**Background**

Our gait laboratory studies how people walk with a heavy load. Today the load hangs on the subject, who tires before the trial ends. We need a lower limb walking exoskeleton that leads the weight past the legs into the floor and records the gait. Our workshop will build 20 a year for us and partner laboratories. It is middle-priced equipment.

**Goals**

- Carry 36 kg on a level surface behind the pelvis, at least 340 x 190 mm.
- Carry the payload and frame on one leg at up to 15° of knee bend, even with a flat battery.
- Resist the swinging knee with no more than 10 N m at 60° of bend.
- Allow hip flexion of 90° and extension of 15°, knee bend of 100°, ankle motion of 35° up and 30° down, a side step of 20° and leg rotation of 15° each way.
- Log hip, knee and ankle angles on both legs for 8 hours per charge.

**Constraints**

- Mass below 17 kg without payload.
- Wearers up to 100 kg, with hips 880 to 990 mm above the floor and a chest of about 1,000 mm over clothing.
- Ordinary boots, with heels up to 100 mm wide.
- One side of a foot may land on a 35 mm cable cover.
- Steady pressure on the torso below 10 kPa when standing fully loaded.
- Every strap opens by hand.
- Indoor use, with sweat and wiping down.
- Each frame is proof loaded with 72 kg before anyone wears it.
- The workshop has machining, sheet metal, woodwork, printing, sewing and electronics benches. Outside firms offer casting, forging, moulding, extrusion, springs, coating and circuit boards.

---

**Where the weight goes**

The payload weighs 36 × 9.81 = 353 N. About 100 N of frame also hangs above a standing shank, so one leg must pass roughly 453 N to the floor while the other swings. I put a beam behind the pelvis, with the shelf behind it and an arm reaching forward to each hip. The middle of the shelf is then 270 mm behind the hips, and the load tips the frame back with 353 × 0.27 = 95 N m. On one leg it also drops the free side with 353 × 0.222 = 78 N m about the abduction axis. These two moments size most of the pelvis.

The beam is 30 x 30 x 3 aluminium box. Even the full 78 N m at its middle bolt hole would give only about 36 MPa. The shelf twists it with 353 × 0.125 = 44 N m, or 10 MPa in the closed section. A U of the same size and wall would be easier to screw into, but the same twist gives it about 175 MPa, beyond the shear yield of 6061. The box stays, and a milled core inside it takes the spine's screws.

An 8 mm aluminium frame carries the plywood shelf. Where its three rails begin, 31 N m acts on about 80 mm of total width beside the cable holes, or 36 MPa.

**Holding the knee in stance, freeing it in swing**

A motor could hold the knee, but 45 N m at a swing speed of 400°/s is over 300 W, and a flat battery would drop the load. A gas strut needs no current. One strut alone fails too: if it is strong enough for stance, it still resists with about 40 N m at 60° of bend, against the 10 allowed.

So each knee has two. A light 150 N strut always acts and brings the shank forward. Its lever at 60° is 43 mm, so it gives 6.4 N m, or about 7 with the gas compressed. A 750 N stance strut slides freely in a release head until a pawl stops its tube, from 10° of bend on. At 15° its lever is 58 mm, and the two struts give about 45 N m. The hip strut takes back about 16, and the knee stands 54 mm off the line from hip to ankle, so the leg holds 29 / 0.054 ≈ 540 N against 453.

The load draws the pawl further in. A small solenoid lifts it only when the knee is straight and the pawl is unloaded, with 0.6 N at the start of its stroke against 0.25 needed. Without current the pawl stays shut. At 5° past straight the knee lies 16 mm behind the line from hip to ankle, so the load itself locks it against the stop.

**The hip, axis by axis**

For flexion, a 600 N strut on a 47 mm lever gives 28 N m, or about 32 with the gas compressed. Two legs cancel about 65 of the 95 N m. Full balance would need struts of nearly 900 N, and these would tip an unloaded wearer forward all the harder. I accept the partial balance, which suits about 24 kg. The remaining 30 N m becomes a couple of about 145 N between chest pads and lumbar pad, 210 mm apart.

For abduction, a polyurethane buffer 42 mm below the axis takes the 78 N m with 353 × 222 / 42 ≈ 1.9 kN. It touches at 3° of adduction, and two hardened pegs end the motion at 10°. The axis is a 16 mm pin of 42CrMo4 in PTFE-lined bushes. Rotation needs no drive. It turns on a 25 mm post of 7075, which sees 57 MPa with 87 N m at the abduction stop.

The ankle is free. A boot fixed rigidly to the ground foot would be simple, but on a cable cover a 100 kg wearer would bend the leg sideways with 981 × 0.101 = 99 N m. A hinge between ground foot and boot stirrup, 20° each way, lets the boot reach the floor while the leg is upright.

**One joint for hip, knee and ankle**

Each joint is a 10 mm tongue between two cheeks. A stainless pin is pressed into the tongue and runs in two flanged bushes, 15 mm in bore and about 20 mm apart. I estimate 3.7 kN on a bush, from about 74 N m of side moment, against 6.7 kN allowed while swinging. An 8 mm hardened pin in a curved slot stops the joint at a radius of 24 mm. The knee's 110 N m becomes 4.6 kN there. No strut ever serves as a stop.

**Length and weight**

Thigh and shank are each two 26 x 22 bars that overlap fore and aft, with three M6 screws and holes at 15 mm pitch. Telescopic tube would be lighter, but it needs separate joint ends and a key against twist. The bars carry their own forks and tongues. Steel bars would add about 6 kg over both legs and break the mass limit, so they are aluminium: 6061 for most, 7075 for the upper shank link, hip knuckle and ground foot, which carry the tongues, and for the beam ends, which carry the abduction buffer's ear.

At 20 sets a year no mould or forging die pays. Links, hip pieces and release heads are milled, and left and right legs share them, most of them turned over. That asks for pockets with round ends, and for each pattern of dowel holes to be reamed in one set-up. Joint pins and abduction pins are turned. Tray, body plates and stirrups are laser cut from 5052, which takes the stirrups' tight bends. Cuffs, caps and covers are printed in PA12. Struts, bushes, dowels, buckles and solenoids are bought.

**Measuring and wiring**

A magnet in each joint pin faces a small angle sensor under a round cover. A 7.4 V, 3.4 Ah pack holds 25 Wh. At 2.1 W that is 12 hours on paper, which leaves room for ageing and cold. One six-core cable runs down each leg to a junction board above the knee, and short leads go on to the sensors and the solenoid. They hang in bows between clips, with slack for full bend at the longest setting.

**Building and servicing it**

The beam comes first, with core, spine, ends and shelf frame. Then come shelf, box strap, tray, belt and vest. Each hip is built aside and hung on the beam. The legs follow in three groups: upper thigh, knee and lower leg. The hip and knee struts then snap on, slightly compressed, and the release heads are pushed into their bushes with the stance struts. Cuffs and cables come last. A joint opens once its screwed cheek and the screw in its pin are off, at hip and knee after the struts. The battery charges in place.

**Check against the brief**

The model that follows still lacks four things: a row of teeth on the stance strut's tube, more roll in the boot's hinge, a memory for the angles, and a stand for the frame. Its release waits for all four.

- Payload on one leg up to 15°: missed between straight and 10°. By calculation the leg holds 540 N against 453 at 15°, or about 490 at its longest setting, and it locks past straight. The 490 leaves only 8%, on an estimated frame weight and without the strut's force tolerance, so that setting isn't shown to hold: the stance strut's force has to be worked out again with both. Between straight and 10° the strut does not bear yet, so the knee sinks until the pawl catches it. The tube's end needs a row of teeth, so that the pawl catches from straight on and also when the foot lands with the knee slightly bent; that takes a stance strut of longer stroke. The teeth's pitch and strength and the strut's length have to be worked out, and the release then has to be tested. At 60° a leg holds only about 190 N, so in deep bends the wearer carries the rest.
- Flat battery: the same miss up to 10°. From there on the strut bears, as the pawl stays shut. The knee then no longer frees itself for the swing, and walking is stiff. Bent past about 101°, the latched strut would push the knee further closed, so the knee stops at 100°. A buzzer on the controller sounds at 6.8 V, before the battery is flat.
- Swing resistance: met, about 7 N m at 60°, against 10.
- Motion: met. Hip 100° and 20° (asked: 90° and 15°), knee 100° (100°), ankle 40° and 35° (35° and 30°), side step 25° (20°), rotation 20° (15°).
- Shelf: met, 380 x 215 and level, as its screws are countersunk. Behind the leg cables 380 x 200 is free, against 340 x 190. A strap screwed under the shelf's edges keeps the box in place. It lets out for boxes up to 200 mm high.
- Hip height: met, 860 to 1,010 mm, against 880 to 990.
- Chest: met, the vest is 1,000 mm round inside and lets out to 1,070, which makes up for its pads.
- Boot heel: met, 102.7 mm between screw heads and nuts, against 100.
- Cable cover: missed in a normal step. With the leg upright and up to about 40 mm under the ground foot, the boot's inner edge still reaches the floor. With the leg leaning in by 5°, 15° of roll is left, enough for about 27 mm against 35. The hinge needs about 25°, so the binding block's roof must be steeper.
- Wearer of 100 kg: about 60 MPa in the stirrup on such a cover, against 193 at yield, met by calculation where the boot reaches the floor.
- Torso pressure: to be tested. By calculation the payload puts about 5 kPa on the chest and 8 on the back, and the frame's own weight behind the hips adds to that. Its share has to be worked out; if the sum passes 10, the lumbar pad must grow. An empty shelf leaves the hip struts pushing the wearer forward. The instructions therefore allow the frame to be worn only with its payload on.
- Loading, and getting in and out: missed. A stand must hold the frame meanwhile. Where it takes hold, how it follows the hip height and how it stays upright with 36 kg on the shelf have to be worked out.
- Mass: estimated at 13 kg, to be weighed.
- Logging for 8 hours: the battery lasts by calculation, to be tested. The controller's memory isn't in the model yet and has to be sized.
- Straps: met, all twelve buckles open by hand, the box strap's among them.
- Sweat and wiping: to be tested. The sensor covers have drains.
- Proof load of 72 kg: to be tested. I will watch the ear that meets the abduction buffer. I estimate 141 MPa there in walking. For long life 6061 takes 148, which would be the thinnest margin in the frame, and 7075 takes 2 / (1/159 + 1/572) ≈ 249. The beam ends, which carry the ear, are 7075 for the proof load too: 72 kg on one leg gives 2 × 141 = 282 MPa, and 6061 yields at 276, 7075 above 400.
- Price: not costed.

design.py (build123d, millimetres) builds the pieces and their assembly, and ends with product, the parts list, where each made piece names the folder of its shop programs. Its other words: bodies: what moves as one, the first standing still; joins: how the copies of a body hold; joints: a tree, each at 0 in the pose drawn; stops: copies that meet at the end of a range; loops: pins that close a linkage; followers: pushed along until they touch; springs: their two ends; cables: drawn only; order: each copy with the way it comes from, and how far; show: about six seconds of the product at work; bends: pressed aside as the other moves; carries: the load of its use; yearly: how many are made in a year; spec: the ratings, loads, sizes and flows of such a product; drives: what moves each axis; tools: tool points with their payload; balances: it walks, flies, swims or balances; tolerances: datums, sizes and fits that matter, by piece. Part 1 of 4:

FILE: design.py
"""Passive load-carrying leg exoskeleton: six axes a leg, gas struts at hip and knee, a swing release, a load shelf and gait sensors."""

import math
from collections import defaultdict, namedtuple
from dataclasses import dataclass, replace

from build123d import *


# ---- Axes. x is outward on a leg, y forward, z up; the pelvis has its origin between the abduction axes.
HIP_SPAN = 222  # from the middle to an abduction axis
HIP_OUT, HIP_FORWARD, HIP_DROP = 33, 145, 104  # from there to the middle of the hip
THIGH, SHANK, ANKLE_HEIGHT = 380, 435, 120
RANGES = {"abduction": (-10, 25), "rotation": (-20, 20), "hip": (-20, 100), "knee": (-5, 100), "ankle": (-35, 40), "roll": (-20, 20)}  # from the straight leg; past 101 degrees a latched stance strut would push the knee closed
PELVIS_ROLL = -3
POSE = {1: {"abduction": -3, "rotation": 15, "hip": 20, "knee": 26, "ankle": 6, "roll": 0}, -1: {"abduction": 6, "rotation": -13, "hip": -1, "knee": 32, "ankle": 31, "roll": -3}}
SIDES = {1: "right", -1: "left"}
GAIT = [  # the six angles of the right leg and of the left, and the side that bears on its stance strut: two strides, a step up, a step aside
    ((-3, 8, 19, 5, -11, 0), (3, -6, 8, 55, 30, 0), 0),
    ((-5, 8, 20, 42, 18, 2), (3, -6, 32, 72, 20, 0), 1),
    ((-3, 8, -18, 5, 25, 0), (0, -6, 26, 5, -14, 3), 1),
    ((3, 4, 32, 75, 22, 0), (-5, 0, 24, 52, 20, 8), -1),
    ((-3, 8, 19, 5, -11, 0), (-3, -6, -20, 8, 32, 6), -1),
    ((-5, 8, 24, 21, -9, 2), (6, 0, 70, 98, 10, 0), 1),
    ((-5, 15, 18, 5, -11, 2), (20, 12, 14, 48, 34, -17), 1),
    (tuple(POSE[1].values()), tuple(POSE[-1].values()), 0),
]
PAYLOAD_KG = 36
STOP_LOADS = {"abduction": 87, "rotation": 50, "hip": 85, "knee": 110, "ankle": 40}  # N m on the stops: the payload on one leg, or the wearer's own strength

# ---- Threads and holes
PITCH = {2: 0.4, 2.5: 0.45, 3: 0.5, 4: 0.7, 5: 0.8, 6: 1, 8: 1.25}
CLEAR = {2: 2.4, 2.5: 2.7, 3: 3.4, 4: 4.5, 5: 5.5, 6: 6.6, 8: 9}
SUNK_M5 = (9, 5.2)  # counterbore for ISO 4762 M5
CLINCH_HOLE = 6.4  # for a self-clinching nut M5
LEAD_IN = 0.4
DRILL_POINT = 140
REAM_STOCK = 0.2
DOWEL_PRESS = 0.02  # a hole that keeps its pin is reamed so much under size
DOWEL_SLIP, STOP_SLIP = 0.03, 0.05  # one that slips over a dowel or a stop pin so much over size
DOWEL_POSITION, ARM_POSITION = 0.02, 0.03  # the zone that each of them lies in: in one set-up, and in the hip arm's two

# ---- Links, and the joint that hip, knee and ankle share
LINK_W, LINK_D = 26, 22  # side to side, fore and aft
HEAD_R, NECK_R = 31, 80
TONGUE_T, TONGUE_COVE, KNEE_COVE, COLLAR_T = 10, 2, 4, 1
FORK_ROOT, CHEEK_TAIL = 34, 84  # from the axis
CHEEK_SCREWS, CHEEK_DOWELS, CHEEK_EYE = (48, 77), (40, 68), 59  # along the cheek's tail; a clip's screw or a strut's stud passes the eye
JOINT_BUSH = (15, 17, 9, 23, 1)  # flanged composite bush, ISO 3547: bore, outside, length, flange, wall; it bears 6.7 kN swinging, and sees 3.7
JOURNAL_PLAY = 0.03  # f7 in every bush
PIN_SEAT, PIN_PRESS, PIN_COLLAR, PIN_COVE = 26, 0.06, 29, 0.8
STOP_D, STOP_L, STOP_IN, STOP_AT, STOP_PLAY, STOP_VENT = 8, 22, 4, 24, 0.15, 3  # the pin is shut in between link and cheek
KNEE_STOP_LEAD = 25  # the knee's pin stands so many degrees forward of the thigh, which keeps its slot out of the tongue's neck
DOWEL_D, DOWEL_L, DOWEL_OUT, KNEE_DOWEL_L = 6, 16, 6, 30  # the knee's reach through cheek and link into the strut bracket
END_PLAY = 0.2
MAGNET_D, MAGNET_H = 6, 2.5
FORK_GAP = TONGUE_T / 2 + JOINT_BUSH[4]  # from the middle plane to the link's own cheek
CHEEK_SEAT, CHEEK_T = FORK_GAP + COLLAR_T, JOINT_BUSH[2] - JOINT_BUSH[4]  # and to the screwed one, whose head is as thick as the bush is deep
CHEEK_TOP = CHEEK_SEAT + CHEEK_T
UPPER_THIGH_L, LOWER_THIGH_L, UPPER_SHANK_L, LOWER_SHANK_L = 285, 250, 310, 265
ADJUST_PITCH = 15
THIGH_SCREWS, THIGH_ADJUST = (195, 210, 255), 30  # below the hip; longer or shorter by this much
SHANK_SCREWS, SHANK_ADJUST = (225, 270, 300), 45  # below the knee
POCKET_W, POCKET_DEEP, POCKET_SHALLOW, SHANK_POCKET = 15, 17, 5, (80, 170)  # the shallow ones lie beside holes; from and to
THIGH_POCKET_DEEP = 10  # its floor carries the twist of the bent hip
UPPER_THIGH_POCKETS = {(88, 174): THIGH_POCKET_DEEP, (197, 222): POCKET_SHALLOW, (254, 281): POCKET_SHALLOW}  # in the inner faces
LOWER_THIGH_POCKETS, LOWER_SHANK_POCKETS = (dict.fromkeys(spans, POCKET_SHALLOW) for spans in ([(92, 139), (156, 245)], [(88, 149), (166, 239)]))

# ---- Sensors
COVER_R, COVER_H, COVER_WALL, LEAD_HEIGHT = 30, 5.5, 1.4, 2.4
COVER_SCREW_R, COVER_SCREW_ANGLES, COVER_DRAINS = 25, (45, 135, 270), (250, 290)
SENSOR_BOARD, SENSOR_BOARD_Y, SENSOR_SCREW = (46, 20, 1), 2.5, 19
JUNCTION_BOARD, JUNCTION_AT, JUNCTION_SCREW, JUNCTION_FLOOR = (20, 53, 1.6), 115, 22.5, 2
JUNCTION_SOCKETS = {"leg": 14, "release": 7, "ankle": 0, "hip": -7, "knee": -14}  # latching JST GH, along the board
LEG_CABLE_D, SUPPLY_D, LEAD_D, WIRE_D = 4, 3.5, 3, 1.6
MARKER, MARKER_AT, MARKER_WAY = (LEG_CABLE_D, 5.6, 20), (84, 216, -48), (0.6, 0.35, -0.7)  # a sleeve that marks the right leg's cable, in its bow over the hip
COUPLER, COUPLER_AT = (36, 14, 10), 130  # in the left leg's cable, where it leaves the tray
CLIP_REACH, CLIP_W, CLIP_T = 8, 10, 1.2  # nylon P-clip: from the cable's side to the screw, width, thickness
LOWER_THIGH_CLIPS, LOWER_SHANK_CLIPS, LEG_CABLE_CLIP, KNEE_LEAD_CLIP = (147.5,), (247.5, 157.5), 177.5, 85
RELEASE_LEAD_CLIP, ANKLE_LEAD_CLIP, UPPER_SHANK_CLIPS = 265, 277, (90, 110)  # on the rear faces, below the hip and below the knee
LEAD_HOOK, HIP_BOW, KNEE_BOW, SHANK_BOW, RELEASE_BOW = 44, 40, 104, 64, 88  # how far the leads stand off

# ---- Gas struts. Each ball stud has its usual rise and stands on a steel spacer, which lifts the strut over the sensor cover
Strut = namedtuple("Strut", "length stroke newtons spacer rod tube ball rise socket end thread flats")  # length: between two sockets; spacer: diameter, height
LIGHT, HEAVY = (6, 15, 8, 9, 17, 16, 6, 8), (8, 18, 10, 11, 20, 20, 8, 13)  # sizes 6/15 and 8/18
HIP_STRUT, KNEE_STRUT, STANCE_STRUT = Strut(245, 80, 600, (20, 7), *HEAVY), Strut(245, 90, 150, (12, 7), *LIGHT), Strut(245, 80, 750, (20, 11), *HEAVY)
# Over the joints' whole ranges the hip strut is 181 to 236 long and the knee strut 181 to 241; the stance strut slides in its head, and is never pulled.
HIP_STRUT_TOP, HIP_STRUT_LOW = (-50, 7), 185  # on the knuckle, forward and up from the hip; on the thigh, below the hip
# Each knee has a long, light strut on its right, which brings the swinging shank forward: 7 N m at 60 degrees, and none at the straight knee.
# The short one on its left bears only in stance, from 10 degrees on. With it one leg holds 540 N at 15 degrees and 450 at 20, less the hip strut's share.
KNEE_STRUT_TOP, KNEE_STRUT_LOW = (0, CHEEK_EYE), (0, -182)
STANCE_STRUT_TOP, STANCE_STRUT_LOW = (-57, 20), (-26, -176)
STUD_THREADS = {"Hip strut stud": 25, "Hip strut low stud": 45, "Knee strut top stud": 25, "Knee strut stud": 20, "Stance strut stud": 30}  # with the spacer; one reaches through the thigh to a nut
LUG_R, LUG_BASE = 11, 50
BRACKET_T, BRACKET_FOOT_T, BRACKET_FOOT_W, BRACKET_BOSS = 8, 4, 14, 14  # its foot lies on the link, on two dowels and two screws
SHANK_RELIEF = 76  # one face of the tongue runs on so far, where the bracket and its screw pass the fully bent shank

# ---- Release head, in which the stance strut's tube slides: x is rearward and y up the strut
GUIDE_W, GUIDE_FROM, GUIDE_TO = 26, -10, 26
LINER_D, LINER_PRESS, LINER_PLAY, LINER_FLANGE = 21, 0.08, 0.3, 3
TRUNNION_BUSH = (16, 18, 12, 24, 1)  # flanged composite bush, ISO 3547
TRUNNION_R, TRUNNION_L, TRUNNION_COVE = (TRUNNION_BUSH[0] - JOURNAL_PLAY) / 2, TRUNNION_BUSH[2] + END_PLAY, 0.5
BRACKET_PAD, BRACKET_PAD_TO = TRUNNION_BUSH[2] - TRUNNION_BUSH[4] - BRACKET_T, STANCE_STRUT_TOP[0] + BRACKET_BOSS  # behind the bracket's boss, to the bush's depth: height, front edge
TAPPET, TAPPET_STUD = (6.4, 17, 3), (6, 7)  # a hardened washer, which a thin nut holds on the tube's stud
LATCH_AT = 39  # the tappet meets the pawl here, at 10 degrees of bend
PAWL_PIVOT, PAWL_PIN, PAWL_HUB, PAWL_T, PAWL_PLAY = (15.5, 56), (5, 16), 5, 6, 0.5  # its plate is rolled to within 0.3
PAWL_NOSE, PAWL_TAIL, PAWL_TAIL_L = (6.2, 11.5), 3, 19  # the nose from and to; the tail's underside below the pivot, and its length
PAWL_SPRING, PAWL_SPRING_AT = (0.25, 3.2, 15, 16), (14, 24.5, 44)  # wire, outside, coils, free length: 0.3 N on the shut pawl; from x, to x, at y
SPINE_FRONT, SPINE_REAR, RELEASE_REAR, RELEASE_TOP, RELEASE_WEB, RELEASE_COVE = 11, 26, 39, 62, 3, 6.5
SOLENOID, SOLENOID_T, SOLENOID_AXIS, SOLENOID_SCREWS = (20, 12, 11), 1, 6.3, 10  # open frame, 6 V: 0.6 N at the start of its stroke, against 0.25
PLUNGER_D, PLUNGER_OUT, PUSH_PIN_D, PUSH_PIN_OUT, PLUNGER_STROKE = 4, 7.8, 1.5, 5, 3.2  # beyond the frame, switched on; a ledge ends the stroke

# ---- Pelvis
BEAM, BEAM_WALL, BEAM_HALF = 30, 3, 190
BOSS_R, BOSS_OUT = 21, 24  # round heads at the abduction axis: the beam end's, and its outer side and the hanger's
BEAM_TOP, BEAM_MID, BEAM_LOW = BOSS_R, BOSS_R - BEAM / 2, BOSS_R - BEAM
SLIP = 0.4  # play of a spigot in its unmachined tube
SPIGOT, SPIGOT_FROM, CORE_L = BEAM - 2 * BEAM_WALL - SLIP, 55, 50
POST_POCKET, POST_POCKET_DEEP = (84, 200), 15  # from and to
BEAM_BOLTS, BEAM_SCREW, BEAM_PITCH = (85, 125), 165, 20
SLEEVE_W, SLEEVE_D, SLEEVE_WALL, SLEEVE_FROM = 35, 25, 2.5, 105
SLEEVE_TO, POST_TO = 340, 205
POST_W, POST_D, POST_Y = SLEEVE_W - 2 * SLEEVE_WALL - SLIP, SLEEVE_D - 2 * SLEEVE_WALL - SLIP, -11
POST_PAIR, POST_ROWS, POST_LAP_SCREW = 7.5, (47, 77), 6
POST_FOOT, POST_BOLT = 12, 6  # the post's foot on the beam, and its bolt's place forward
SLEEVE_PAIR_Z, SLEEVE_TRIPLE_Z, SLEEVE_BOLTS, SLEEVE_PITCH = 112, 139, (152, 182), 30
VEST_SCREWS, VEST_EYE = (240, 325), 10.5  # washers in the eyes let the screws clamp metal on metal
SHELF_W, SHELF_D, SHELF_T, SHELF_FRONT = 380, 215, 6, -17
SHELF_REAR = SHELF_FRONT - SHELF_D
SHELF_SCREWS = [(0, -86), (0, -205), (-112, -125), (112, -125)]
BOX_SCREWS, BOX_H = [(160, -125), (-160, -125)], 160  # of the strap over the payload's box, outside the frame; the box's height
CABLE_HOLE, GROMMET_HOLE, GROMMET_PLAY, GROMMET_ROOM = (112, -30), 12, 0.1, 19  # rubber grommet 12 x 8 x 3
FRAME_T, FRAME_FRONT, FRAME_REAR, FRAME_RAIL, FRAME_TIE = 8, 137, 122, 22, 16  # thickness, half widths, outer bars, middle and rear bar
FRAME_LOW = BEAM_LOW - FRAME_T
FRAME_WINDOW, FRAME_WINDOW_AT = (58, 24), (45, -15)  # in the front bar, between the bolts
TRAY_W, TRAY_D, TRAY_T, TRAY_TOP = 264, 137, 3, -52
VENT, VENT_PITCH, VENT_ROWS = (68, 10), 14, [((-58, -165), 3), ((-58, -115), 2), ((80, -146), 1)]  # slots in the tray: middle and number of each row
TRAY_BOLTS = [(s * x, y) for s in (1, -1) for x, y in ((84, -222), (114, -205), (122, -106))]
CONTROLLER, CONTROLLER_AT, CONTROLLER_SCREW = (90, 60, 1.6), (-58, -165), (41, 26)
STANDOFF_H, STANDOFF_FLATS = 10, 5.5
SUPPLY_SOCKET, SWITCH_SOCKET, CHARGE_SOCKET, LEG_SOCKETS = -12, (30, -12), (24, -3), {1: 10, -1: -10}  # on the rear edge, two inboard, on the side edges
BATTERY, BATTERY_AT = (68, 37, 19), (36, -198)
CLAMP_W, CLAMP_T, CLAMP_FOOT, CLAMP_SCREW = 14, 2.5, 9, 27  # screwed from under the tray
CUSHION_T, CUSHION_SQUEEZED = 3, 2  # foam under the battery
SWITCH_AT, SWITCH_CUT, SWITCH_TAB = (60, -125), (19.2, 13), 17.1  # rocker switch 21 x 15
INLET_AT, INLET_HOLE = (5, -112), (12.2, 11.2)  # for the charging inlet, with its flats
INLET_NECK, INLET_FLATS, INLET_L, INLET_FLANGE, INLET_BORE, INLET_NUT = 12, 11, 14, (13.8, 2), (6.3, 10), (14, 4.3)  # DC barrel socket 5.5 x 2.5, M12 x 1
INLET_PANEL, INLET_PIN, INLET_TAG, INLET_TAGS = 2, 2.45, (2.2, 0.4, 4.5), (0, -4, 4)  # its tags: centre pin, sleeve, switch
GROMMETS, GROMMET_BORE, GROMMET_LIP = [(-14, -208), (-70, -215)], 8, 2
RELIEFS = {1: 25, -1: -122}  # x of the clips that hold the leg cables near their plugs
TIE_AT, TIE_W, TIE_T, BEAM_CABLE_Y = 156, 3.6, 1.2, -10
LEAD_TIE_AT = 3.5  # above the tray

# ---- Hip
HIP_BUSH, POST_BUSH = TRUNNION_BUSH, (25, 28, 11.5, 35, 1.5)  # flanged composite bushes, ISO 3547, at abduction and rotation
JOURNAL, BUSH_T, POST, POST_COVE = HIP_BUSH[0], HIP_BUSH[4], POST_BUSH[0], 1
PEG_L, PEG_AT, PEG_ANGLES = 20, 17, (30, 135)  # two hardened pegs stop abduction
ROTATION_PEG_AT, ROTATION_PEG_IN = 22, 5  # and two dowels rotation
FLANGE_D, FLANGE_T, FLANGE_SCREW = 38, 4, 13.5
HANGER_T = 10
GROOVE_DEEP = PEG_L - HANGER_T - BUSH_T + END_PLAY
ARM_IN, ARM_OUT, ARM_H, ARM_LOW = -9, 26, 40, -62
ARM_REAR, ARM_STEP, ARM_FRONT, ARM_MID = -BEAM / 2 - BUSH_T, 45, 187, ARM_LOW + ARM_H / 2
ARM_WALL, ARM_FLOOR, ARM_POCKET_FROM = 5, 14, 21  # the floor carries the torsion of the payload on one leg, at 39 MPa
# A buffer in the arm meets an ear of the beam end at 3 degrees of adduction. It bears the payload's 78 N m at 5 degrees, the angle of a normal step, with 1.9 kN.
BUFFER, BUFFER_STUD, BUFFER_Y, BUFFER_RECESS, BUFFER_TOUCH = (20, 15), 10, 7, (22, 8), -3
EAR_TIP, EAR_TIP_T, EAR_BACK, EAR_BACK_T, EAR_COVE = -53, 8, -24, 14, 6.5  # its depth and thickness at the tip and at its thickest
EAR_ROOT, EAR_ROOT_COVE = -23, 5.5  # where its back meets the spigot; the cove ends short of the beam
HANGER_SCREWS = [(x, ARM_MID + z) for x in (-2, 19) for z in (-12.5, 12.5)]
HANGER_DOWELS = [((ARM_IN + ARM_OUT) / 2, ARM_MID + z) for z in (-13.5, 13.5)]
ARM_FIXINGS = [(y, z) for y in (12, 23, 34) for z in (-10, 10)]  # spare holes at the arm's rear
BLOCK_W, BLOCK_L = 40, 90
ARM_SEAT = HIP_OUT - BLOCK_W / 2
BLOCK_SCREWS, BLOCK_DOWEL = [(y, z) for y in (-21, 21) for z in (-8, 8)], 32
BLOCK_BORE, BLOCK_BORE_AT = (14, 26), (9, 35)  # lightening, from below
KNUCKLE_L, KNUCKLE_TOP, LUG_EDGE = 58, HIP_DROP + ARM_LOW - POST_BUSH[4], 10.5
JOURNAL_L, POST_L = HANGER_T + BEAM + 2 * BUSH_T + END_PLAY, ARM_H + 2 * POST_BUSH[4] + END_PLAY
CAP_H, CAP_L, CAP_WALL, CAP_SCREW = 12, 78, 2, 32

# ---- Cuffs, straps, vest and hip belt
WEB_W, WEB_T, PAD_T, SHELL_T = 25, 1, 6, 3
BUCKLE, BELT_BUCKLE = (25, 49, 31, 8, 31, 3.5, 3.2, 1.4, 6), (50, 78, 57, 10, 51, 4.6, 5, 1.8, 9)  # side-release buckles: strap, length, width, height, socket, slot, bar, wall, mouth
BUCKLE_LIFT, BUCKLE_FLAT, FOLD_R, KINK_R, LAYER_GAP = 1.1, 30, 1, 6, 0.05
LAP_L, TAIL_L = 38, 100  # a strap's sewn end, and what is left to pull at its threaded end
THIGH_CUFF_AT, THIGH_CUFF_R, THIGH_CUFF_H, THIGH_CUFF_ARC, THIGH_BUCKLE = (-133, -4, -238), 86, 70, (185, 365), 150
CALF_CUFF_AT, CALF_CUFF_R, CALF_CUFF_H, CALF_CUFF_ARC, CALF_BUCKLE = (-102, -14, -236), 64, 76, (205, 390), 150
SHIN_PAD_H, SHIN_PAD_ARC = 60, (34, 116)  # under the calf strap's front
STEM_H, CALF_SCREW, STEM_GRIP = 64, 22.5, 21
RIB_R, RIB_SHIFT, RIB_ANGLE, RIB_OPEN = 69, 7, 340, (226, 325)  # two ribs, above and below the strap, that swell toward the stem and join over it
MOUNT_H, MOUNT_RISE, CUFF_SCREW = 38, 12, 7
CUFF_ARM_W, CUFF_ARM_T, CUFF_ARM_R, CUFF_ARM_END_R, CUFF_ARM_BACK, CUFF_ARM_SCREW = 28, 10, 20, 3, -44, 10
VEST_W, VEST_D, VEST_R, VEST_T, VEST_LOW = 336, 256, 100, 2, 100  # 1000 round inside; it shuts at 950 and lets out to 1070
VEST_H, VEST_TOP, VEST_GAP, CHEST_BUCKLES = 170, 345, 50, (150, 210)
CHEST_PAD_FROM, CHEST_PAD_ARC = 150, 45  # up to the vest's edge, and round its corner
VEST_BACK = POST_Y + SLEEVE_D / 2
SHOULDER_X, SHOULDER_FROM, SHOULDER_RISE, SHOULDER_LEAN = 44, 232, 118, 13  # 145 between the pads at the neck
SHOULDER_PAD_W, SHOULDER_PAD_ARC = 50, (15, 165)
PLATE_W, PLATE_T, PLATE_FROM, PLATE_TO, PLATE_SLOT, BACK_PAD_T = 96, 6, 150, 338, 30, 10
LUMBAR_W, LUMBAR_TOP = 100, 55  # the pad's tongue, above the beam
SACRUM_W, SACRUM_H, LUMBAR_T, LUMBAR_SCREWS = 200, 80, 3, (-72, -30, 30, 72)  # its plate, which reaches down from the beam's top
LUMBAR_SLOT, LUMBAR_SLOTS = (80, 20), [(-47, -41), (47, -41), (0, 37)]  # above and below the belt
BELT_W, BELT_Z = BELT_BUCKLE[0], BEAM_TOP - BELT_BUCKLE[0] / 2
BELT_BACK, BELT_REAR_R, BELT_FLANK, BELT_FRONT_R, BELT_PAD_H, BELT_PAD_ARC = 102, 70, 70, 110, 60, 50  # from the middle of the back round to the front

# ---- Foot and binding
FOOT_HEEL, FOOT_TOE, FOOT_H, FOOT_TOE_H, TREAD_T = 75, 50, 22, 14, 3
SOLE = ANKLE_HEIGHT - TREAD_T  # below the ankle
FOOT_POST = (-18, 26)  # the upright's front and back
FOOT_BORES = [(-33, 16, 9), (-7, 16, 64), (17.5, 12, 54), (38, 16, 14), (59, 16, 14)]  # lightening, up from the sole: place, diameter, depth
# The binding is a hinge, so that the boot lies flat and its wearer stands on the floor
BINDING_BLOCK, BINDING_Y, BINDING_SCREWS = (40, 48, 30), -6, (21, 49)  # both halves: length, height, reach; screws above the sole
ROLL_BUSH, ROLL_EAR_R, ROLL_EAR_T, ROLL_PLATE_T, ROLL_WING_T, ROLL_CROWN = (6, 8, 8, 12, 1), 6.5, 8, 8, 5, 15
BOOT_W, BRIDGE_T, BRIDGE_R, BRIDGE_REAR, BRIDGE_FRONT = 108, 4, 4, -72, 45  # a heel of 100 passes between bolt heads and nuts
BOOT_X = -(LINK_W / 2 + BINDING_BLOCK[2] + BRIDGE_T + BOOT_W / 2)
LOOP_T, LOOP_DEEP, LOOP_LOW, LOOP_TOP = 4, 36, 50, 88
LOOP_SCREWS = {1: [(-63, 76), (-63, 60), (-45, 64)], -1: [(-45, 36), (-45, 20), (-63, 20)]}  # outer and inner side: y, height
INSTEP_SCREW, INSTEP_LEAN, INSTEP_LEG, INSTEP_R, INSTEP_END = (32, 36), 30, 55, 32, 12

X, Y, Z = Vector(1, 0, 0), Vector(0, 1, 0), Vector(0, 0, 1)
UP, DOWN = (Align.CENTER, Align.CENTER, Align.MIN), (Align.CENTER, Align.CENTER, Align.MAX)


def polar(r, angle):
    return Vector(r * math.cos(math.radians(angle)), r * math.sin(math.radians(angle)))


# ======== Holes


@dataclass
class Bore:
    """A hole from a point on a face, along a way into the piece. kind: drill, tap, ream, or seat (bored, with a flat floor)."""

    kind: str
    d: float
    at: tuple
    way: Vector
    depth: float
    blind: bool = False
    sunk: tuple = (0, 0)  # counterbore: diameter, depth
    cone: float = 0  # countersink: diameter
    point: float = DRILL_POINT

    @property
    def core(self):
        return round(self.d, 1) - {"tap": PITCH.get(self.d), "ream": REAM_STOCK}.get(self.kind, 0)

    @property
    def drilled(self):
        return self.depth + (0 if not self.blind else {"tap": 3 * PITCH.get(self.d, 0), "ream": 1}.get(self.kind, 0))

    @property
    def mouth(self):
        return self.cone or (self.d + 2 * LEAD_IN if self.kind in ("ream", "seat") else 0)


def bore(*groups):
    """Cuts the holes into the piece that is being built."""
    for h in (h for group in groups for h in group):
        with Locations(Plane(h.at, z_dir=h.way)):
            Cylinder(h.d / 2, h.depth, align=UP, mode=Mode.SUBTRACT)
            if h.sunk[0]:
                Cylinder(h.sunk[0] / 2, h.sunk[1], align=UP, mode=Mode.SUBTRACT)
            if h.mouth:
                Cone(h.mouth / 2, h.d / 2, (h.mouth - h.d) / 2, align=UP, mode=Mode.SUBTRACT)
            if h.blind and h.kind != "seat":
                Cylinder(h.core / 2, h.drilled, align=UP, mode=Mode.SUBTRACT)
                with Locations((0, 0, h.drilled)):
                    Cone(h.core / 2, 0, h.core / 2 / math.tan(math.radians(h.point / 2)), align=UP, mode=Mode.SUBTRACT)


def row(screws, span, adjust):
    """The holes of a sliding bar that meet these screws at every setting."""
    first, last = span - max(screws) - adjust, span - min(screws) + adjust
    return range(first, last + 1, ADJUST_PITCH)


def fore_aft(kind, d, places):
    return [Bore(kind, d, (LINK_D / 2, y, 0), -X, LINK_D) for y in places]


def sideways(kind, d, places, x=0):
    return [Bore(kind, d, (x, y, LINK_W / 2), -Z, LINK_W) for y in places]


def clip_holes(places, face=1):
    return [Bore("tap", 4, (0, y, face * LINK_W / 2), -face * Z, 7, True) for y in places]


def bush_seat(bush, at, way, depth):
    """H7, with a chamfer that clears the bend under the flange."""
    return Bore("seat", bush[1], at, way, depth, cone=bush[1] + 2 * bush[4])


def stop_place(knee, z):
    """Of a fork's stop pin. knee: 1 at the right knee, -1 at the left, 0 at hip and ankle."""
    return tuple(Vector(0, STOP_AT, z).rotate(Axis.Z, knee * KNEE_STOP_LEAD))


def fork_side(z, thick, stop_in, stop_hole, knees):
    """The bush's seat in the cheek whose inner face lies at z, and a stop pin's hole for each joint that it can serve."""
    stops, way = [stop_place(knee, z) for knee in knees], math.copysign(1, z) * Z
    return [bush_seat(JOINT_BUSH, (0, 0, z), way, thick), *[Bore("ream", stop_hole, stop, way, stop_in, True) for stop in stops], *[Bore("drill", STOP_VENT, stop, way, thick) for stop in stops]]


def under_cheek(kind, d, places, depth=None):
    return [Bore(kind, d, (0, y, CHEEK_SEAT), -Z, depth or CHEEK_SEAT + LINK_W / 2, bool(depth)) for y in places]


def in_tail(kind, d, places):
    return [Bore(kind, d, (0, y, LINK_W / 2), -Z, LINK_W / 2 - CHEEK_SEAT) for y in places]


CHEEK_DOWEL_HOLES = under_cheek("ream", DOWEL_D - DOWEL_PRESS, CHEEK_DOWELS, DOWEL_L - DOWEL_OUT + END_PLAY)
FORK_HOLES, KNEE_FORK_HOLES = (fork_side(-FORK_GAP, LINK_W / 2 - FORK_GAP, STOP_IN, STOP_D - DOWEL_PRESS, knees) for knees in ([0], SIDES))
BLIND_HOLES = [*CHEEK_DOWEL_HOLES, *under_cheek("tap", 5, CHEEK_SCREWS, 12), *under_cheek("tap", 4, [CHEEK_EYE], 9)]
KNEE_HOLES = [*under_cheek("ream", DOWEL_D - DOWEL_PRESS, CHEEK_DOWELS), *under_cheek("tap", 5, CHEEK_SCREWS), *under_cheek("tap", KNEE_STRUT.thread, [CHEEK_EYE])]  # through, for bracket and stud on either side
PIN_BORE = [Bore("seat", PIN_SEAT, (0, 0, TONGUE_T / 2), -Z, TONGUE_T)]
CHEEK_BOLTS = in_tail("drill", CLEAR[5], CHEEK_SCREWS)
CHEEK_BOARD = [Bore("tap", 2.5, (s * SENSOR_SCREW, 0, CHEEK_TOP), -Z, CHEEK_T) for s in (1, -1)]
CHEEK_COVER = [Bore("tap", 3, tuple(polar(COVER_SCREW_R, a) + CHEEK_TOP * Z), -Z, CHEEK_T) for a in COVER_SCREW_ANGLES]
TAIL_HOLES = [*CHEEK_BOLTS, *in_tail("ream", DOWEL_D + DOWEL_SLIP, CHEEK_DOWELS), *in_tail("drill", CLEAR[6], [CHEEK_EYE])]
CHEEK_HOLES = [*fork_side(CHEEK_SEAT, CHEEK_T, STOP_L - STOP_IN - FORK_GAP - CHEEK_SEAT + END_PLAY / 2, STOP_D + STOP_SLIP, [0, *SIDES]), *TAIL_HOLES, *CHEEK_BOARD, *CHEEK_COVER]
CUFF_ARM_TAPS = sideways("tap", 5, [-THIGH_CUFF_AT[2] + s * CUFF_SCREW for s in (1, -1)])
CALF_TAPS = sideways("tap", 6, [-CALF_CUFF_AT[2] + s * CALF_SCREW for s in (1, -1)])
JUNCTION_TAPS = [Bore("tap", 3, (0, JUNCTION_AT + s * JUNCTION_SCREW, -LINK_W / 2), Z, 5.5, True) for s in (1, -1)]
LUG_AT = -Vector(STANCE_STRUT_LOW)
UPPER_THIGH_HOLES = [*FORK_HOLES, *BLIND_HOLES, *fore_aft("tap", 6, THIGH_SCREWS), *fore_aft("tap", 4, [RELEASE_LEAD_CLIP, ANKLE_LEAD_CLIP]), *sideways("tap", HIP_STRUT.thread, [HIP_STRUT_LOW]), *CUFF_ARM_TAPS]
LOWER_THIGH_HOLES = [*KNEE_FORK_HOLES, *KNEE_HOLES, *fore_aft("drill", CLEAR[6], row(THIGH_SCREWS, THIGH, THIGH_ADJUST)), *fore_aft("tap", 4, [KNEE_LEAD_CLIP]), *clip_holes(LOWER_THIGH_CLIPS), *clip_holes([LEG_CABLE_CLIP], -1), *JUNCTION_TAPS]
UPPER_SHANK_HOLES = [*PIN_BORE, *fore_aft("tap", 6, SHANK_SCREWS), *fore_aft("tap", 4, UPPER_SHANK_CLIPS), *sideways("tap", STANCE_STRUT.thread, [LUG_AT.Y], LUG_AT.X), *sideways("tap", KNEE_STRUT.thread, [-KNEE_STRUT_LOW[1]]), *CALF_TAPS]
LOWER_SHANK_HOLES = [*FORK_HOLES, *BLIND_HOLES, *fore_aft("drill", CLEAR[6], row(SHANK_SCREWS, SHANK, SHANK_ADJUST)), *clip_holes(LOWER_SHANK_CLIPS)]
FOOT_HOLES = [*PIN_BORE, *sideways("tap", 6, [SOLE - h for h in BINDING_SCREWS], -BINDING_Y), *[Bore("drill", d, (x, SOLE, 0), -Y, deep, True) for x, d, deep in FOOT_BORES]]
KNUCKLE_PEGS = [Bore("ream", DOWEL_D - DOWEL_PRESS, (s * ROTATION_PEG_AT, KNUCKLE_TOP, 0), -Y, DOWEL_L - ROTATION_PEG_IN - POST_BUSH[4], True) for s in (1, -1)]
KNUCKLE_HOLES = [*PIN_BORE, *KNUCKLE_PEGS, Bore("tap", 8, (0, KNUCKLE_TOP + POST_L, 0), -Y, 17, True), *sideways("tap", HIP_STRUT.thread, HIP_STRUT_TOP[1:], HIP_STRUT_TOP[0])]
BRACKET_BOLTS = [Bore("drill", CLEAR[5], (0, y, -BRACKET_FOOT_T), Z, BRACKET_FOOT_T) for y in CHEEK_SCREWS]
BRACKET_HOLES = [bush_seat(TRUNNION_BUSH, (*STANCE_STRUT_TOP, -BRACKET_T), Z, BRACKET_T + BRACKET_PAD), *BRACKET_BOLTS, *[Bore("ream", DOWEL_D + DOWEL_SLIP, (0, y, -BRACKET_FOOT_T), Z, BRACKET_FOOT_T) for y in CHEEK_DOWELS]]
SPINE_IN = -SOLENOID_AXIS - RELEASE_WEB
SPINE_OUT = SPINE_IN + PAWL_PIN[1]
SOLENOID_AT = Vector((SPINE_REAR + RELEASE_REAR) / 2, PAWL_PIVOT[1] - PUSH_PIN_OUT - SOLENOID[0] / 2, -SOLENOID_AXIS)
PAWL_SWING = math.degrees(math.asin(PAWL_TAIL / (SOLENOID_AT.X - PUSH_PIN_D / 2 - PAWL_PIVOT[0])))  # from shut to open
SOLENOID_BOLTS = [Bore("drill", CLEAR[2], (SOLENOID_AT.X, SOLENOID_AT.Y + s * SOLENOID_SCREWS / 2, SPINE_IN), Z, RELEASE_WEB) for s in (1, -1)]
TRUNNION_TAP = Bore("tap", 5, (0, 0, -GUIDE_W / 2 - TRUNNION_L), Z, 8, True)
LINER_SEAT = Bore("seat", LINER_D, (0, GUIDE_FROM, 0), Y, GUIDE_TO - GUIDE_FROM + RELEASE_COVE)
PAWL_SLOT_REAR = PAWL_PIVOT[0] + PAWL_HUB + 2.3
SPRING_SEAT = Bore("drill", PAWL_SPRING[1] + 0.3, (PAWL_SLOT_REAR, PAWL_SPRING_AT[2], 0), X, PAWL_SPRING_AT[1] - PAWL_SLOT_REAR, True, point=118)
RELEASE_HOLES = [*SOLENOID_BOLTS, TRUNNION_TAP, LINER_SEAT, SPRING_SEAT, Bore("ream", PAWL_PIN[0] - DOWEL_PRESS, (*PAWL_PIVOT, SPINE_OUT), -Z, PAWL_PIN[1])]
PAWL_HOLES = [Bore("ream", PAWL_PIN[0] + 0.05, (0, 0, PAWL_T / 2), -Z, PAWL_T)]
BEAM_TOP_HOLES = [Bore("drill", CLEAR[6], (s * x, 0, BEAM_TOP), -Z, BEAM) for s in (1, -1) for x in BEAM_BOLTS]
BEAM_SPINE_HOLE = Bore("drill", CLEAR[6], (0, POST_BOLT, BEAM_TOP), -Z, BEAM)
LAP_SCREWS = [(s * POST_PAIR, BEAM_MID + t * POST_LAP_SCREW) for s in (1, -1) for t in (1, -1)]
BEAM_REAR_HOLES = [Bore("drill", CLEAR[5], (x, -BEAM / 2, z), Y, BEAM_WALL) for x, z in LAP_SCREWS + [(s * (BEAM_SCREW + k * BEAM_PITCH), BEAM_MID) for s in (1, -1) for k in (-1, 0, 1)]]
CORE_HOLES = [Bore("drill", CLEAR[6], (0, POST_BOLT, BEAM_MID + SPIGOT / 2), -Z, SPIGOT), *[Bore("tap", 5, (x, -SPIGOT / 2, z), Y, 13, True) for x, z in LAP_SCREWS]]
BEAM_END_HOLES = [
    bush_seat(HIP_BUSH, (0, 0, BEAM / 2), -Z, BEAM),
    Bore("tap", 5, (BEAM_SCREW - HIP_SPAN, BEAM_MID, SPIGOT / 2), -Z, SPIGOT),
    *[Bore("drill", CLEAR[6], (x - k * BEAM_PITCH - HIP_SPAN, BEAM_MID + SPIGOT / 2, 0), -Y, SPIGOT) for x in BEAM_BOLTS for k in (0, 1)],
]
POST_REAR = POST_Y - POST_D / 2
POST_LAP_HOLES = [Bore("drill", CLEAR[5], (x, POST_REAR, z), Y, -BEAM / 2 - POST_REAR) for x, z in LAP_SCREWS]
POST_STOP_HOLES = [Bore("tap", 5, (s * POST_PAIR, POST_REAR, z), Y, POST_D) for z in POST_ROWS for s in (-1, 1)]
POST_FOOT_HOLE = Bore("drill", CLEAR[6], (0, POST_BOLT, BEAM_TOP + POST_FOOT), -Z, POST_FOOT)
POST_HOLES = [POST_FOOT_HOLE, *POST_LAP_HOLES, *POST_STOP_HOLES, *[Bore("drill", CLEAR[5], (POST_W / 2, POST_Y, z), -X, POST_W) for z in (SLEEVE_BOLTS[0] - SLEEVE_PITCH, *SLEEVE_BOLTS)]]
SLEEVE_REAR = POST_Y - SLEEVE_D / 2
SLEEVE_BOLT_HOLES = [Bore("drill", CLEAR[5], (SLEEVE_W / 2, POST_Y, z), -X, SLEEVE_W) for z in SLEEVE_BOLTS]
SLEEVE_HOLES = [
    *SLEEVE_BOLT_HOLES,
    *[Bore("drill", CLEAR[4], (x, SLEEVE_REAR, z), Y, SLEEVE_WALL) for x, z in [(s * POST_PAIR, SLEEVE_PAIR_Z) for s in (1, -1)] + [(s * POST_PAIR, SLEEVE_TRIPLE_Z) for s in (1, 0, -1)]],
    *[Bore("drill", d, (0, SLEEVE_REAR, z), Y, deep) for z in VEST_SCREWS for d, deep in ((11, SLEEVE_WALL), (CLEAR[5], SLEEVE_D))],
]
FRAME_TAPS = [Bore("tap", d, (x, y, BEAM_LOW), -Z, FRAME_T) for d, places in ((6, [h.at[:2] for h in [*BEAM_TOP_HOLES, BEAM_SPINE_HOLE]]), (4, TRAY_BOLTS + SHELF_SCREWS)) for x, y in places]
BELT_TAPS = [Bore("tap", 4, (x, BEAM / 2, FRAME_LOW + FRAME_T / 2), -Y, 10, True) for x in LUMBAR_SCREWS]
LUMBAR_SINKS = [Bore("drill", CLEAR[4], (h.at[0], h.at[2], LUMBAR_T), -Z, LUMBAR_T, cone=9) for h in BELT_TAPS]
SHELF_SINKS = [Bore("drill", CLEAR[4], (x, y, BEAM_LOW + SHELF_T), -Z, SHELF_T, cone=9) for x, y in SHELF_SCREWS + BOX_SCREWS]
SHELF_CABLE_HOLES = [Bore("drill", GROMMET_HOLE + GROMMET_PLAY, (s * CABLE_HOLE[0], CABLE_HOLE[1], BEAM_LOW + SHELF_T), -Z, SHELF_T, sunk=(GROMMET_ROOM, SHELF_T - TRAY_T)) for s in (1, -1)]
SHELF_HOLES = [*SHELF_SINKS, *SHELF_CABLE_HOLES]
CONTROLLER_HOLES = [(s * CONTROLLER_SCREW[0], t * CONTROLLER_SCREW[1]) for s in (1, -1) for t in (1, -1)]
STANDOFFS = [(CONTROLLER_AT[0] + x, CONTROLLER_AT[1] + y) for x, y in CONTROLLER_HOLES]
CLIP_POSTS = [(x, CONTROLLER_AT[1] + LEG_SOCKETS[s] + LEG_CABLE_D / 2 + CLIP_REACH) for s, x in RELIEFS.items()]
CLAMP_INSERTS = [Bore("drill", 4, (0, s * CLAMP_SCREW, 0), Z, 7) for s in (1, -1)]
CLAMP_SCREWS = [(BATTERY_AT[0], BATTERY_AT[1] + h.at[1]) for h in CLAMP_INSERTS]
PLATE_TAPS = [Bore("tap", 5, (0, z, PLATE_T), -Z, PLATE_T) for z in VEST_SCREWS]
FLANGE_HOLES = [Bore("drill", CLEAR[4], tuple(polar(FLANGE_SCREW, a) - FLANGE_T * Z), Z, FLANGE_T, cone=9) for a in range(0, 360, 90)]
JOURNAL_TAP = Bore("tap", 8, (0, 0, JOURNAL_L), -Z, 17, True)
HANGER_HOLES = [
    Bore("ream", JOURNAL, (0, 0, HANGER_T / 2), -Z, HANGER_T),
    *[Bore("ream", STOP_D - DOWEL_PRESS, tuple(polar(PEG_AT, a) + HANGER_T / 2 * Z), -Z, HANGER_T) for a in PEG_ANGLES],
    *[Bore("tap", 4, (*h.at[:2], HANGER_T / 2), -Z, HANGER_T) for h in FLANGE_HOLES],
    *[Bore("drill", CLEAR[6], (x, z, HANGER_T / 2), -Z, HANGER_T) for x, z in HANGER_SCREWS],
    *[Bore("ream", DOWEL_D + DOWEL_SLIP, (x, z, HANGER_T / 2), -Z, HANGER_T) for x, z in HANGER_DOWELS],
]
FIXING_HOLES = [Bore("drill", CLEAR[5], (ARM_OUT, y, z), -X, 22 if y < ARM_POCKET_FROM else ARM_OUT - ARM_IN, y < ARM_POCKET_FROM, SUNK_M5) for y, z in ARM_FIXINGS]
BUFFER_TAP = Bore("tap", 6, (ARM_IN, BUFFER_Y, 0), X, BUFFER_RECESS[1] + BUFFER_STUD + 2, True, BUFFER_RECESS)
BLOCK_BOLTS = [Bore("drill", CLEAR[6], (ARM_SEAT - ARM_FLOOR, HIP_FORWARD + y, z), X, ARM_FLOOR) for y, z in BLOCK_SCREWS]
ARM_DOWELS = [Bore("ream", DOWEL_D - DOWEL_PRESS, (x, ARM_REAR, z - ARM_MID), Y, DOWEL_L / 2, True) for x, z in HANGER_DOWELS]
ARM_HOLES = [
    BUFFER_TAP,
    *FIXING_HOLES,
    *BLOCK_BOLTS,
    *ARM_DOWELS,
    *[Bore("tap", 6, (x, ARM_REAR, z - ARM_MID), Y, 12, True) for x, z in HANGER_SCREWS],
    *[Bore("ream", DOWEL_D + DOWEL_SLIP, (ARM_SEAT, HIP_FORWARD + s * BLOCK_DOWEL, 0), -X, DOWEL_OUT + END_PLAY, True) for s in (1, -1)],
]
BLOCK_DOWELS = [Bore("ream", DOWEL_D - DOWEL_PRESS, (-BLOCK_W / 2, s * BLOCK_DOWEL, 0), X, DOWEL_L - DOWEL_OUT, True) for s in (1, -1)]
BLOCK_HOLES = [
    bush_seat(POST_BUSH, (0, 0, ARM_H / 2), -Z, ARM_H),
    *BLOCK_DOWELS,
    *[Bore("tap", 6, (-BLOCK_W / 2, y, z), X, 16, True) for y, z in BLOCK_SCREWS],
    *[Bore("tap", 3, (0, s * CAP_SCREW, ARM_H / 2), -Z, 8, True) for s in (1, -1)],
    *[Bore("drill", BLOCK_BORE[0], (BLOCK_BORE_AT[0], s * BLOCK_BORE_AT[1], -ARM_H / 2), Z, BLOCK_BORE[1], True) for s in (1, -1)],
]
BINDING_MID = sum(BINDING_SCREWS) / 2
ROLL_REACH, ROLL_GAP = BINDING_BLOCK[2] / 2, BINDING_BLOCK[0] / 2 - ROLL_EAR_T  # from the pin to either back; from the middle to an ear
ROLL_FACE, ROLL_LUG = ROLL_REACH - ROLL_PLATE_T, ROLL_GAP - ROLL_BUSH[4] - END_PLAY / 2
ROLL_PIN_D = ROLL_BUSH[0] - JOURNAL_PLAY
ROLL_BOLTS = [Bore("drill", CLEAR[6], (-ROLL_FACE, h - BINDING_MID, 0), -X, ROLL_PLATE_T, sunk=(11.5, 3.6)) for h in BINDING_SCREWS]
ROLL_FORK_HOLES = [*ROLL_BOLTS, Bore("ream", ROLL_PIN_D - DOWEL_PRESS, (0, 0, BINDING_BLOCK[0] / 2), -Z, BINDING_BLOCK[0])]
BINDING_TAPS = [Bore("tap", 6, (ROLL_REACH, h - BINDING_MID, 0), -X, ROLL_REACH + 4) for h in BINDING_SCREWS]
BINDING_HOLES = [*BINDING_TAPS, bush_seat(ROLL_BUSH, (0, 0, ROLL_LUG), -Z, 2 * ROLL_LUG)]


def both_ends(holes):
    """The holes, and the far mouths of the bush seats among them."""
    return holes + [replace(h, at=tuple(Vector(h.at) + h.way * h.depth), way=-h.way) for h in holes if h.kind == "seat"]


def bridge_holes(side):
    return [Bore("drill", CLINCH_HOLE, (side * s * (BOOT_W / 2 + BRIDGE_T), y, h), -side * s * X, BRIDGE_T) for s in (1, -1) for y, h in [*LOOP_SCREWS[s], INSTEP_SCREW]]

# ======== Shapes that several pieces share


def link_outline(length):
    """A round head that flows into a bar along y."""
    flank = LINK_D / 2 + NECK_R
    neck = math.sqrt((HEAD_R + NECK_R) ** 2 - flank**2)
    touch = Vector(flank, neck) * (HEAD_R / (HEAD_R + NECK_R))
    with BuildSketch() as outline:
        with BuildLine():
            ThreePointArc((-touch.X, touch.Y), (0, -HEAD_R), touch)
            for s in (1, -1):
                RadiusArc((s * touch.X, touch.Y), (s * LINK_D / 2, neck), s * NECK_R)
            Polyline((LINK_D / 2, neck), (LINK_D / 2, length), (-LINK_D / 2, length), (-LINK_D / 2, neck))
        make_face()
    return outline.sketch


def stop_slot(radius, pin, first, last):
    """A curved slot in which a pin of that size swings from one angle to the other."""
    short = math.degrees(STOP_PLAY / radius)
    with BuildSketch() as slot:
        SlotArc(Edge.make_circle(radius, start_angle=first + short, end_angle=last - short), pin + 2 * STOP_PLAY)
    return slot.sketch


def step_down(to, above):
    """Takes off what lies short of y = to and beyond z = above, on that side of the middle."""
    with Locations((0, to, above)):
        Box(4 * HEAD_R, 4 * HEAD_R, LINK_W, align=(Align.CENTER, Align.MAX, Align.MIN if above > 0 else Align.MAX), mode=Mode.SUBTRACT)


def tongue_slot(angles):
    return stop_slot(STOP_AT, STOP_D, *(270 + a for a in angles))


def cut_tongue(angles, cove=TONGUE_COVE):
    """Thins the head to a tongue, with the slot that stops the fork at these angles."""
    with BuildSketch(Plane.YZ) as sides, Locations(*[(FORK_ROOT - 2 * HEAD_R, s * (TONGUE_T + LINK_W) / 2) for s in (1, -1)]):
        RectangleRounded(4 * HEAD_R, LINK_W, cove)
    extrude(sides.sketch, amount=2 * HEAD_R, both=True, mode=Mode.SUBTRACT)
    extrude(tongue_slot(angles), amount=LINK_W, both=True, mode=Mode.SUBTRACT)


def link_pocket(first, last):
    with BuildSketch() as pocket, Locations((0, (first + last) / 2)):
        SlotOverall(last - first, POCKET_W, rotation=90)
    return pocket.sketch


def fork_link(length, holes, pockets):
    """A bar whose head is the outer cheek of a fork, with the seat for the inner cheek, and pockets in its inner face."""
    with BuildPart() as link:
        extrude(link_outline(length), amount=LINK_W / 2, both=True)
        step_down(CHEEK_TAIL, CHEEK_SEAT)
        with Locations((0, FORK_ROOT, -FORK_GAP)):
            Box(4 * HEAD_R, 4 * HEAD_R, LINK_W, align=(Align.CENTER, Align.MAX, Align.MIN), mode=Mode.SUBTRACT)
        for pocket, deep in pockets.items():
            extrude(Pos(0, 0, LINK_W / 2) * link_pocket(*pocket), amount=deep, dir=-Z, mode=Mode.SUBTRACT)
        bore(holes)
    return link.part


def tangent(point, radius, turn):
    """Where a line from a point touches a circle round the origin, on that side."""
    point = Vector(point)
    return polar(radius, math.degrees(math.atan2(point.Y, point.X) + turn * math.acos(radius / point.length)))


@dataclass
class Band:
    """A strip in the x-y plane: from a point on its underside and a heading, through straights (a length) and bends (inner radius, angle to the left)."""

    start: tuple
    heading: float
    runs: list
    thick: float

    def walk(self):
        """Point and heading of the underside after each run, with the centre of each bend."""
        p, a = Vector(self.start), self.heading
        for run in self.runs:
            if isinstance(run, tuple):
                centre = p + polar(run[0] + self.thick if run[1] > 0 else -run[0], a + 90)
                p, a = centre + (p - centre).rotate(Axis.Z, run[1]), a + run[1]
                yield p, a, centre
            else:
                p = p + polar(run, a)
                yield p, a, None

    def face(self):
        with BuildSketch() as section:
            with BuildLine():
                p, a = Vector(self.start), self.heading
                Line(p, p + polar(self.thick, a + 90))
                for q, b, centre in self.walk():
                    for t in (0, self.thick):
                        first, last = p + polar(t, a + 90), q + polar(t, b + 90)
                        if centre is None:
                            Line(first, last)
                        else:
                            ThreePointArc(first, centre + (first - centre).rotate(Axis.Z, (b - a) / 2), last)
                    p, a = q, b
                Line(p, p + polar(self.thick, a + 90))
            make_face()
        return section.sketch


def strip(band, width):
    with BuildPart() as part:
        extrude(band.face(), amount=width / 2, both=True)
    return part.part


def arc_band(outer, thick, arc):
    return Band(tuple(polar(outer, arc[0])), arc[0] + 90, [(outer - thick, arc[1] - arc[0])], thick)


def buckled(way, buckle, threaded):
    """The runs of a strap whose way ends straight at a buckle's middle, with the wearer on its left. It goes up round a bar and back on itself:
    sewn down behind the socket's bar, or threaded round the plug's middle bar, where the end bar nips its tail."""
    _, length, _, high, _, slot, bar, _, _ = buckle
    at, half = length / 2 - bar / 2 - threaded * (bar + slot), bar / 2 + LAYER_GAP
    rise, turn = BUCKLE_LIFT + high - WEB_T - 2 * FOLD_R, (FOLD_R, -90)
    runs = [*way[:-1], way[-1] - at + half - FOLD_R, turn, rise, turn, 2 * (half - FOLD_R), turn, rise - WEB_T - LAYER_GAP, (FOLD_R, 90)]
    back = [way[-1] - at - half - FOLD_R - WEB_T, *[(run[0] + WEB_T + LAYER_GAP, -run[1]) if isinstance(run, tuple) else run for run in way[-2::-1]]]
    left = TAIL_L if threaded else LAP_L
    for run in back:
        long = math.radians(-run[1]) * run[0] if isinstance(run, tuple) else run
        if long >= left or run is back[-1]:
            return runs + [(run[0], -math.degrees(left / run[0])) if isinstance(run, tuple) else left]
        runs, left = runs + [run], left - long


def girdle(back, way, buckle):
    """A strap from the middle of its back, at that x, both ways round to a buckle on +x."""
    sewn, threaded = buckled(way, buckle, False), buckled(way, buckle, True)
    *_, (end, heading, _) = Band((back - WEB_T, 0), 270, sewn, WEB_T).walk()
    middle = (way[0][0], 2 * way[0][1]) if isinstance(way[0], tuple) else 2 * way[0]
    return Band((end.X, -end.Y), 180 - heading, [*sewn[:0:-1], middle, *threaded[1:]], WEB_T)


def ring_chord(shell):
    """Half the angle that the flat under a buckle takes out of a strap round this shell, and the flat's distance from the centre."""
    reach, link = shell - KINK_R, 2 * WEB_T
    angle = math.asin(BUCKLE_FLAT / math.hypot(reach, link)) + math.atan2(link, reach)
    return math.degrees(angle), reach * math.cos(angle) + link * math.sin(angle) + KINK_R


def ring_band(shell):
    angle, _ = ring_chord(shell)
    return girdle(-shell, [(shell, 180 - angle), 2 * WEB_T, (KINK_R, angle), BUCKLE_FLAT], BUCKLE)


def cuff_arm_bend():
    """The bend that lays the cuff's arm on the flat of the thigh cuff, and the straight from there to the flat's middle."""
    reach = Vector(THIGH_CUFF_AT[:2]) - Vector(-LINK_W / 2 - CUFF_ARM_T - CUFF_ARM_R, CUFF_ARM_BACK)
    offset = THIGH_CUFF_R + MOUNT_RISE - CUFF_ARM_R
    return 270 - math.degrees(math.atan2(reach.Y, reach.X) + math.asin(offset / reach.length)), math.sqrt(reach.length**2 - offset**2)


ARM_BEND, ARM_REACH = cuff_arm_bend()
MOUNT_ANGLE = 360 - ARM_BEND
PAD_MARGIN = 3
THIGH_PAD = arc_band(THIGH_CUFF_R - SHELL_T, PAD_T, (THIGH_CUFF_ARC[0] + 5, THIGH_CUFF_ARC[1] - 5))
CALF_PAD = arc_band(CALF_CUFF_R - SHELL_T, PAD_T, (CALF_CUFF_ARC[0] + 7, CALF_CUFF_ARC[1] - 7))
SHIN_PAD = arc_band(CALF_CUFF_R, BACK_PAD_T, SHIN_PAD_ARC)
THIGH_STRAP, CALF_STRAP = ring_band(THIGH_CUFF_R), ring_band(CALF_CUFF_R)
CUFF_ARM = Band((-LINK_W / 2 - CUFF_ARM_T, LINK_D / 2), 270, [LINK_D / 2 - CUFF_ARM_BACK, (CUFF_ARM_R, -ARM_BEND), ARM_REACH + 2 * CUFF_ARM_SCREW], CUFF_ARM_T)
LOOP_OUT = BOOT_W / 2 + BRIDGE_T + LOOP_T
INSTEP_WAY = [INSTEP_END + INSTEP_LEG, (INSTEP_R, 90), LOOP_OUT - INSTEP_R]
INSTEP_TAB, INSTEP_STRAP = (Band((LOOP_OUT + WEB_T, -INSTEP_END), 90, buckled(INSTEP_WAY, BUCKLE, threaded), WEB_T) for threaded in (False, True))
BOX_OUT, BOX_Y = BOX_SCREWS[0]
BOX_WAY = [SHELF_W / 2 - BOX_OUT + INSTEP_END, (FOLD_R, 90), SHELF_T + BOX_H - KINK_R - FOLD_R, (KINK_R, 90), SHELF_W / 2 + FOLD_R - KINK_R]  # from under the shelf, round its edge and over the box
BOX_TAB, BOX_STRAP = (Band((BOX_OUT - INSTEP_END, BEAM_LOW - WEB_T), 0, buckled(BOX_WAY, BUCKLE, threaded), WEB_T) for threaded in (False, True))
VEST_FLAT, VEST_FRONT, VEST_BEND = VEST_W / 2 - VEST_R, VEST_BACK + VEST_D, (VEST_R - VEST_T, 90)
VEST_FLAP, VEST_FLANK = VEST_FLAT - VEST_GAP / 2, VEST_D - 2 * VEST_R
VEST = Band((-VEST_GAP / 2, VEST_FRONT), 180, [VEST_FLAP, VEST_BEND, VEST_FLANK, VEST_BEND, 2 * VEST_FLAT, VEST_BEND, VEST_FLANK, VEST_BEND, VEST_FLAP], VEST_T)
CHEST_PAD, CHEST_PAD_H = Band((-VEST_GAP / 2, VEST_FRONT - VEST_T), 180, [VEST_FLAP, (VEST_BEND[0] - BACK_PAD_T, CHEST_PAD_ARC)], BACK_PAD_T), VEST_LOW + VEST_H - CHEST_PAD_FROM
CHEST_TAB, CHEST_STRAP = (Band((VEST_FLAT, WEB_T), 180, buckled([VEST_FLAT], BUCKLE, threaded), WEB_T) for threaded in (False, True))
SHOULDER_STRAP = Band((VEST_D / 2 + WEB_T, -SHOULDER_RISE), 90, buckled([SHOULDER_RISE, (VEST_D / 2, 180), SHOULDER_RISE - VEST_FLAT], BUCKLE, True), WEB_T)
SHOULDER_PAD = arc_band(VEST_D / 2, BACK_PAD_T, SHOULDER_PAD_ARC)
BELT_REAR, BELT_D = BEAM / 2 + WEB_T, BELT_REAR_R + BELT_FLANK + BELT_FRONT_R
HIP_BELT = girdle(BELT_REAR, [BELT_BACK, (BELT_REAR_R, 90), BELT_FLANK, (BELT_FRONT_R, 90), BELT_BACK + BELT_REAR_R - BELT_FRONT_R], BELT_BUCKLE)
BELT_EYES = [Bore("drill", CLEAR[4], (BEAM / 2, h.at[0], h.at[2] - BELT_Z), X, WEB_T) for h in BELT_TAPS]
BELT_PAD = Band((BELT_REAR, -BELT_BACK), 270, [(BELT_REAR_R - BACK_PAD_T, 90), BELT_FLANK, (BELT_FRONT_R - BACK_PAD_T, BELT_PAD_ARC)], BACK_PAD_T)


# ======== Pelvis


def make_beam():
    with BuildPart() as beam:
        with BuildSketch(Plane.YZ), Locations((0, BEAM_MID)):
            Rectangle(BEAM, BEAM)
            Rectangle(BEAM - 2 * BEAM_WALL, BEAM - 2 * BEAM_WALL, mode=Mode.SUBTRACT)
        extrude(amount=BEAM_HALF, both=True)
        bore(BEAM_TOP_HOLES, [BEAM_SPINE_HOLE], BEAM_REAR_HOLES)
    return beam.part


def make_beam_core():  # takes the spine's screws inside the beam
    with BuildPart() as core:
        with Locations((0, 0, BEAM_MID)):
            Box(CORE_L, SPIGOT, SPIGOT)
        chamfer(core.edges().filter_by(Axis.Y), 1)
        bore(CORE_HOLES)
    return core.part


END_SHOULDER, END_COVE = BEAM_HALF - HIP_SPAN, 7


def beam_end_outline():
    tip, low, top = SPIGOT_FROM - HIP_SPAN, BEAM_MID - SPIGOT / 2, BEAM_MID + SPIGOT / 2
    face = ARM_IN + BUFFER_RECESS[1] - BUFFER[1]
    ear = [Vector(p).rotate(Axis.Z, BUFFER_TOUCH) for p in ((face - EAR_BACK_T, EAR_BACK), (face - EAR_TIP_T, EAR_TIP), (face, EAR_TIP), (face, 0))]
    root = (EAR_ROOT, low)
    with BuildSketch() as outline:
        Circle(BOSS_R)
        Polygon((tip, low), root, *ear, tangent((BOSS_OUT, 0), BOSS_R, -1), (BOSS_OUT, 0), (BOSS_OUT, BEAM_TOP), (END_SHOULDER + 7, BEAM_TOP), (END_SHOULDER + 3, top), (tip, top), align=None)
        chamfer(outline.vertices().group_by(Axis.X)[0], 1)
        for corners, r in (([(END_SHOULDER + 3, top), (BOSS_OUT, BEAM_TOP), (BOSS_OUT, 0)], END_COVE), ([root], EAR_ROOT_COVE), ([(face, face), ear[0]], EAR_COVE), (ear[1:3], 1)):
            for corner in corners:
                fillet(outline.vertices().sort_by_distance(Vector(corner))[0], r)
    return outline.sketch


def abduction_grooves():
    return [stop_slot(PEG_AT, STOP_D, *(peg + a for a in RANGES["abduction"])) for peg in PEG_ANGLES]
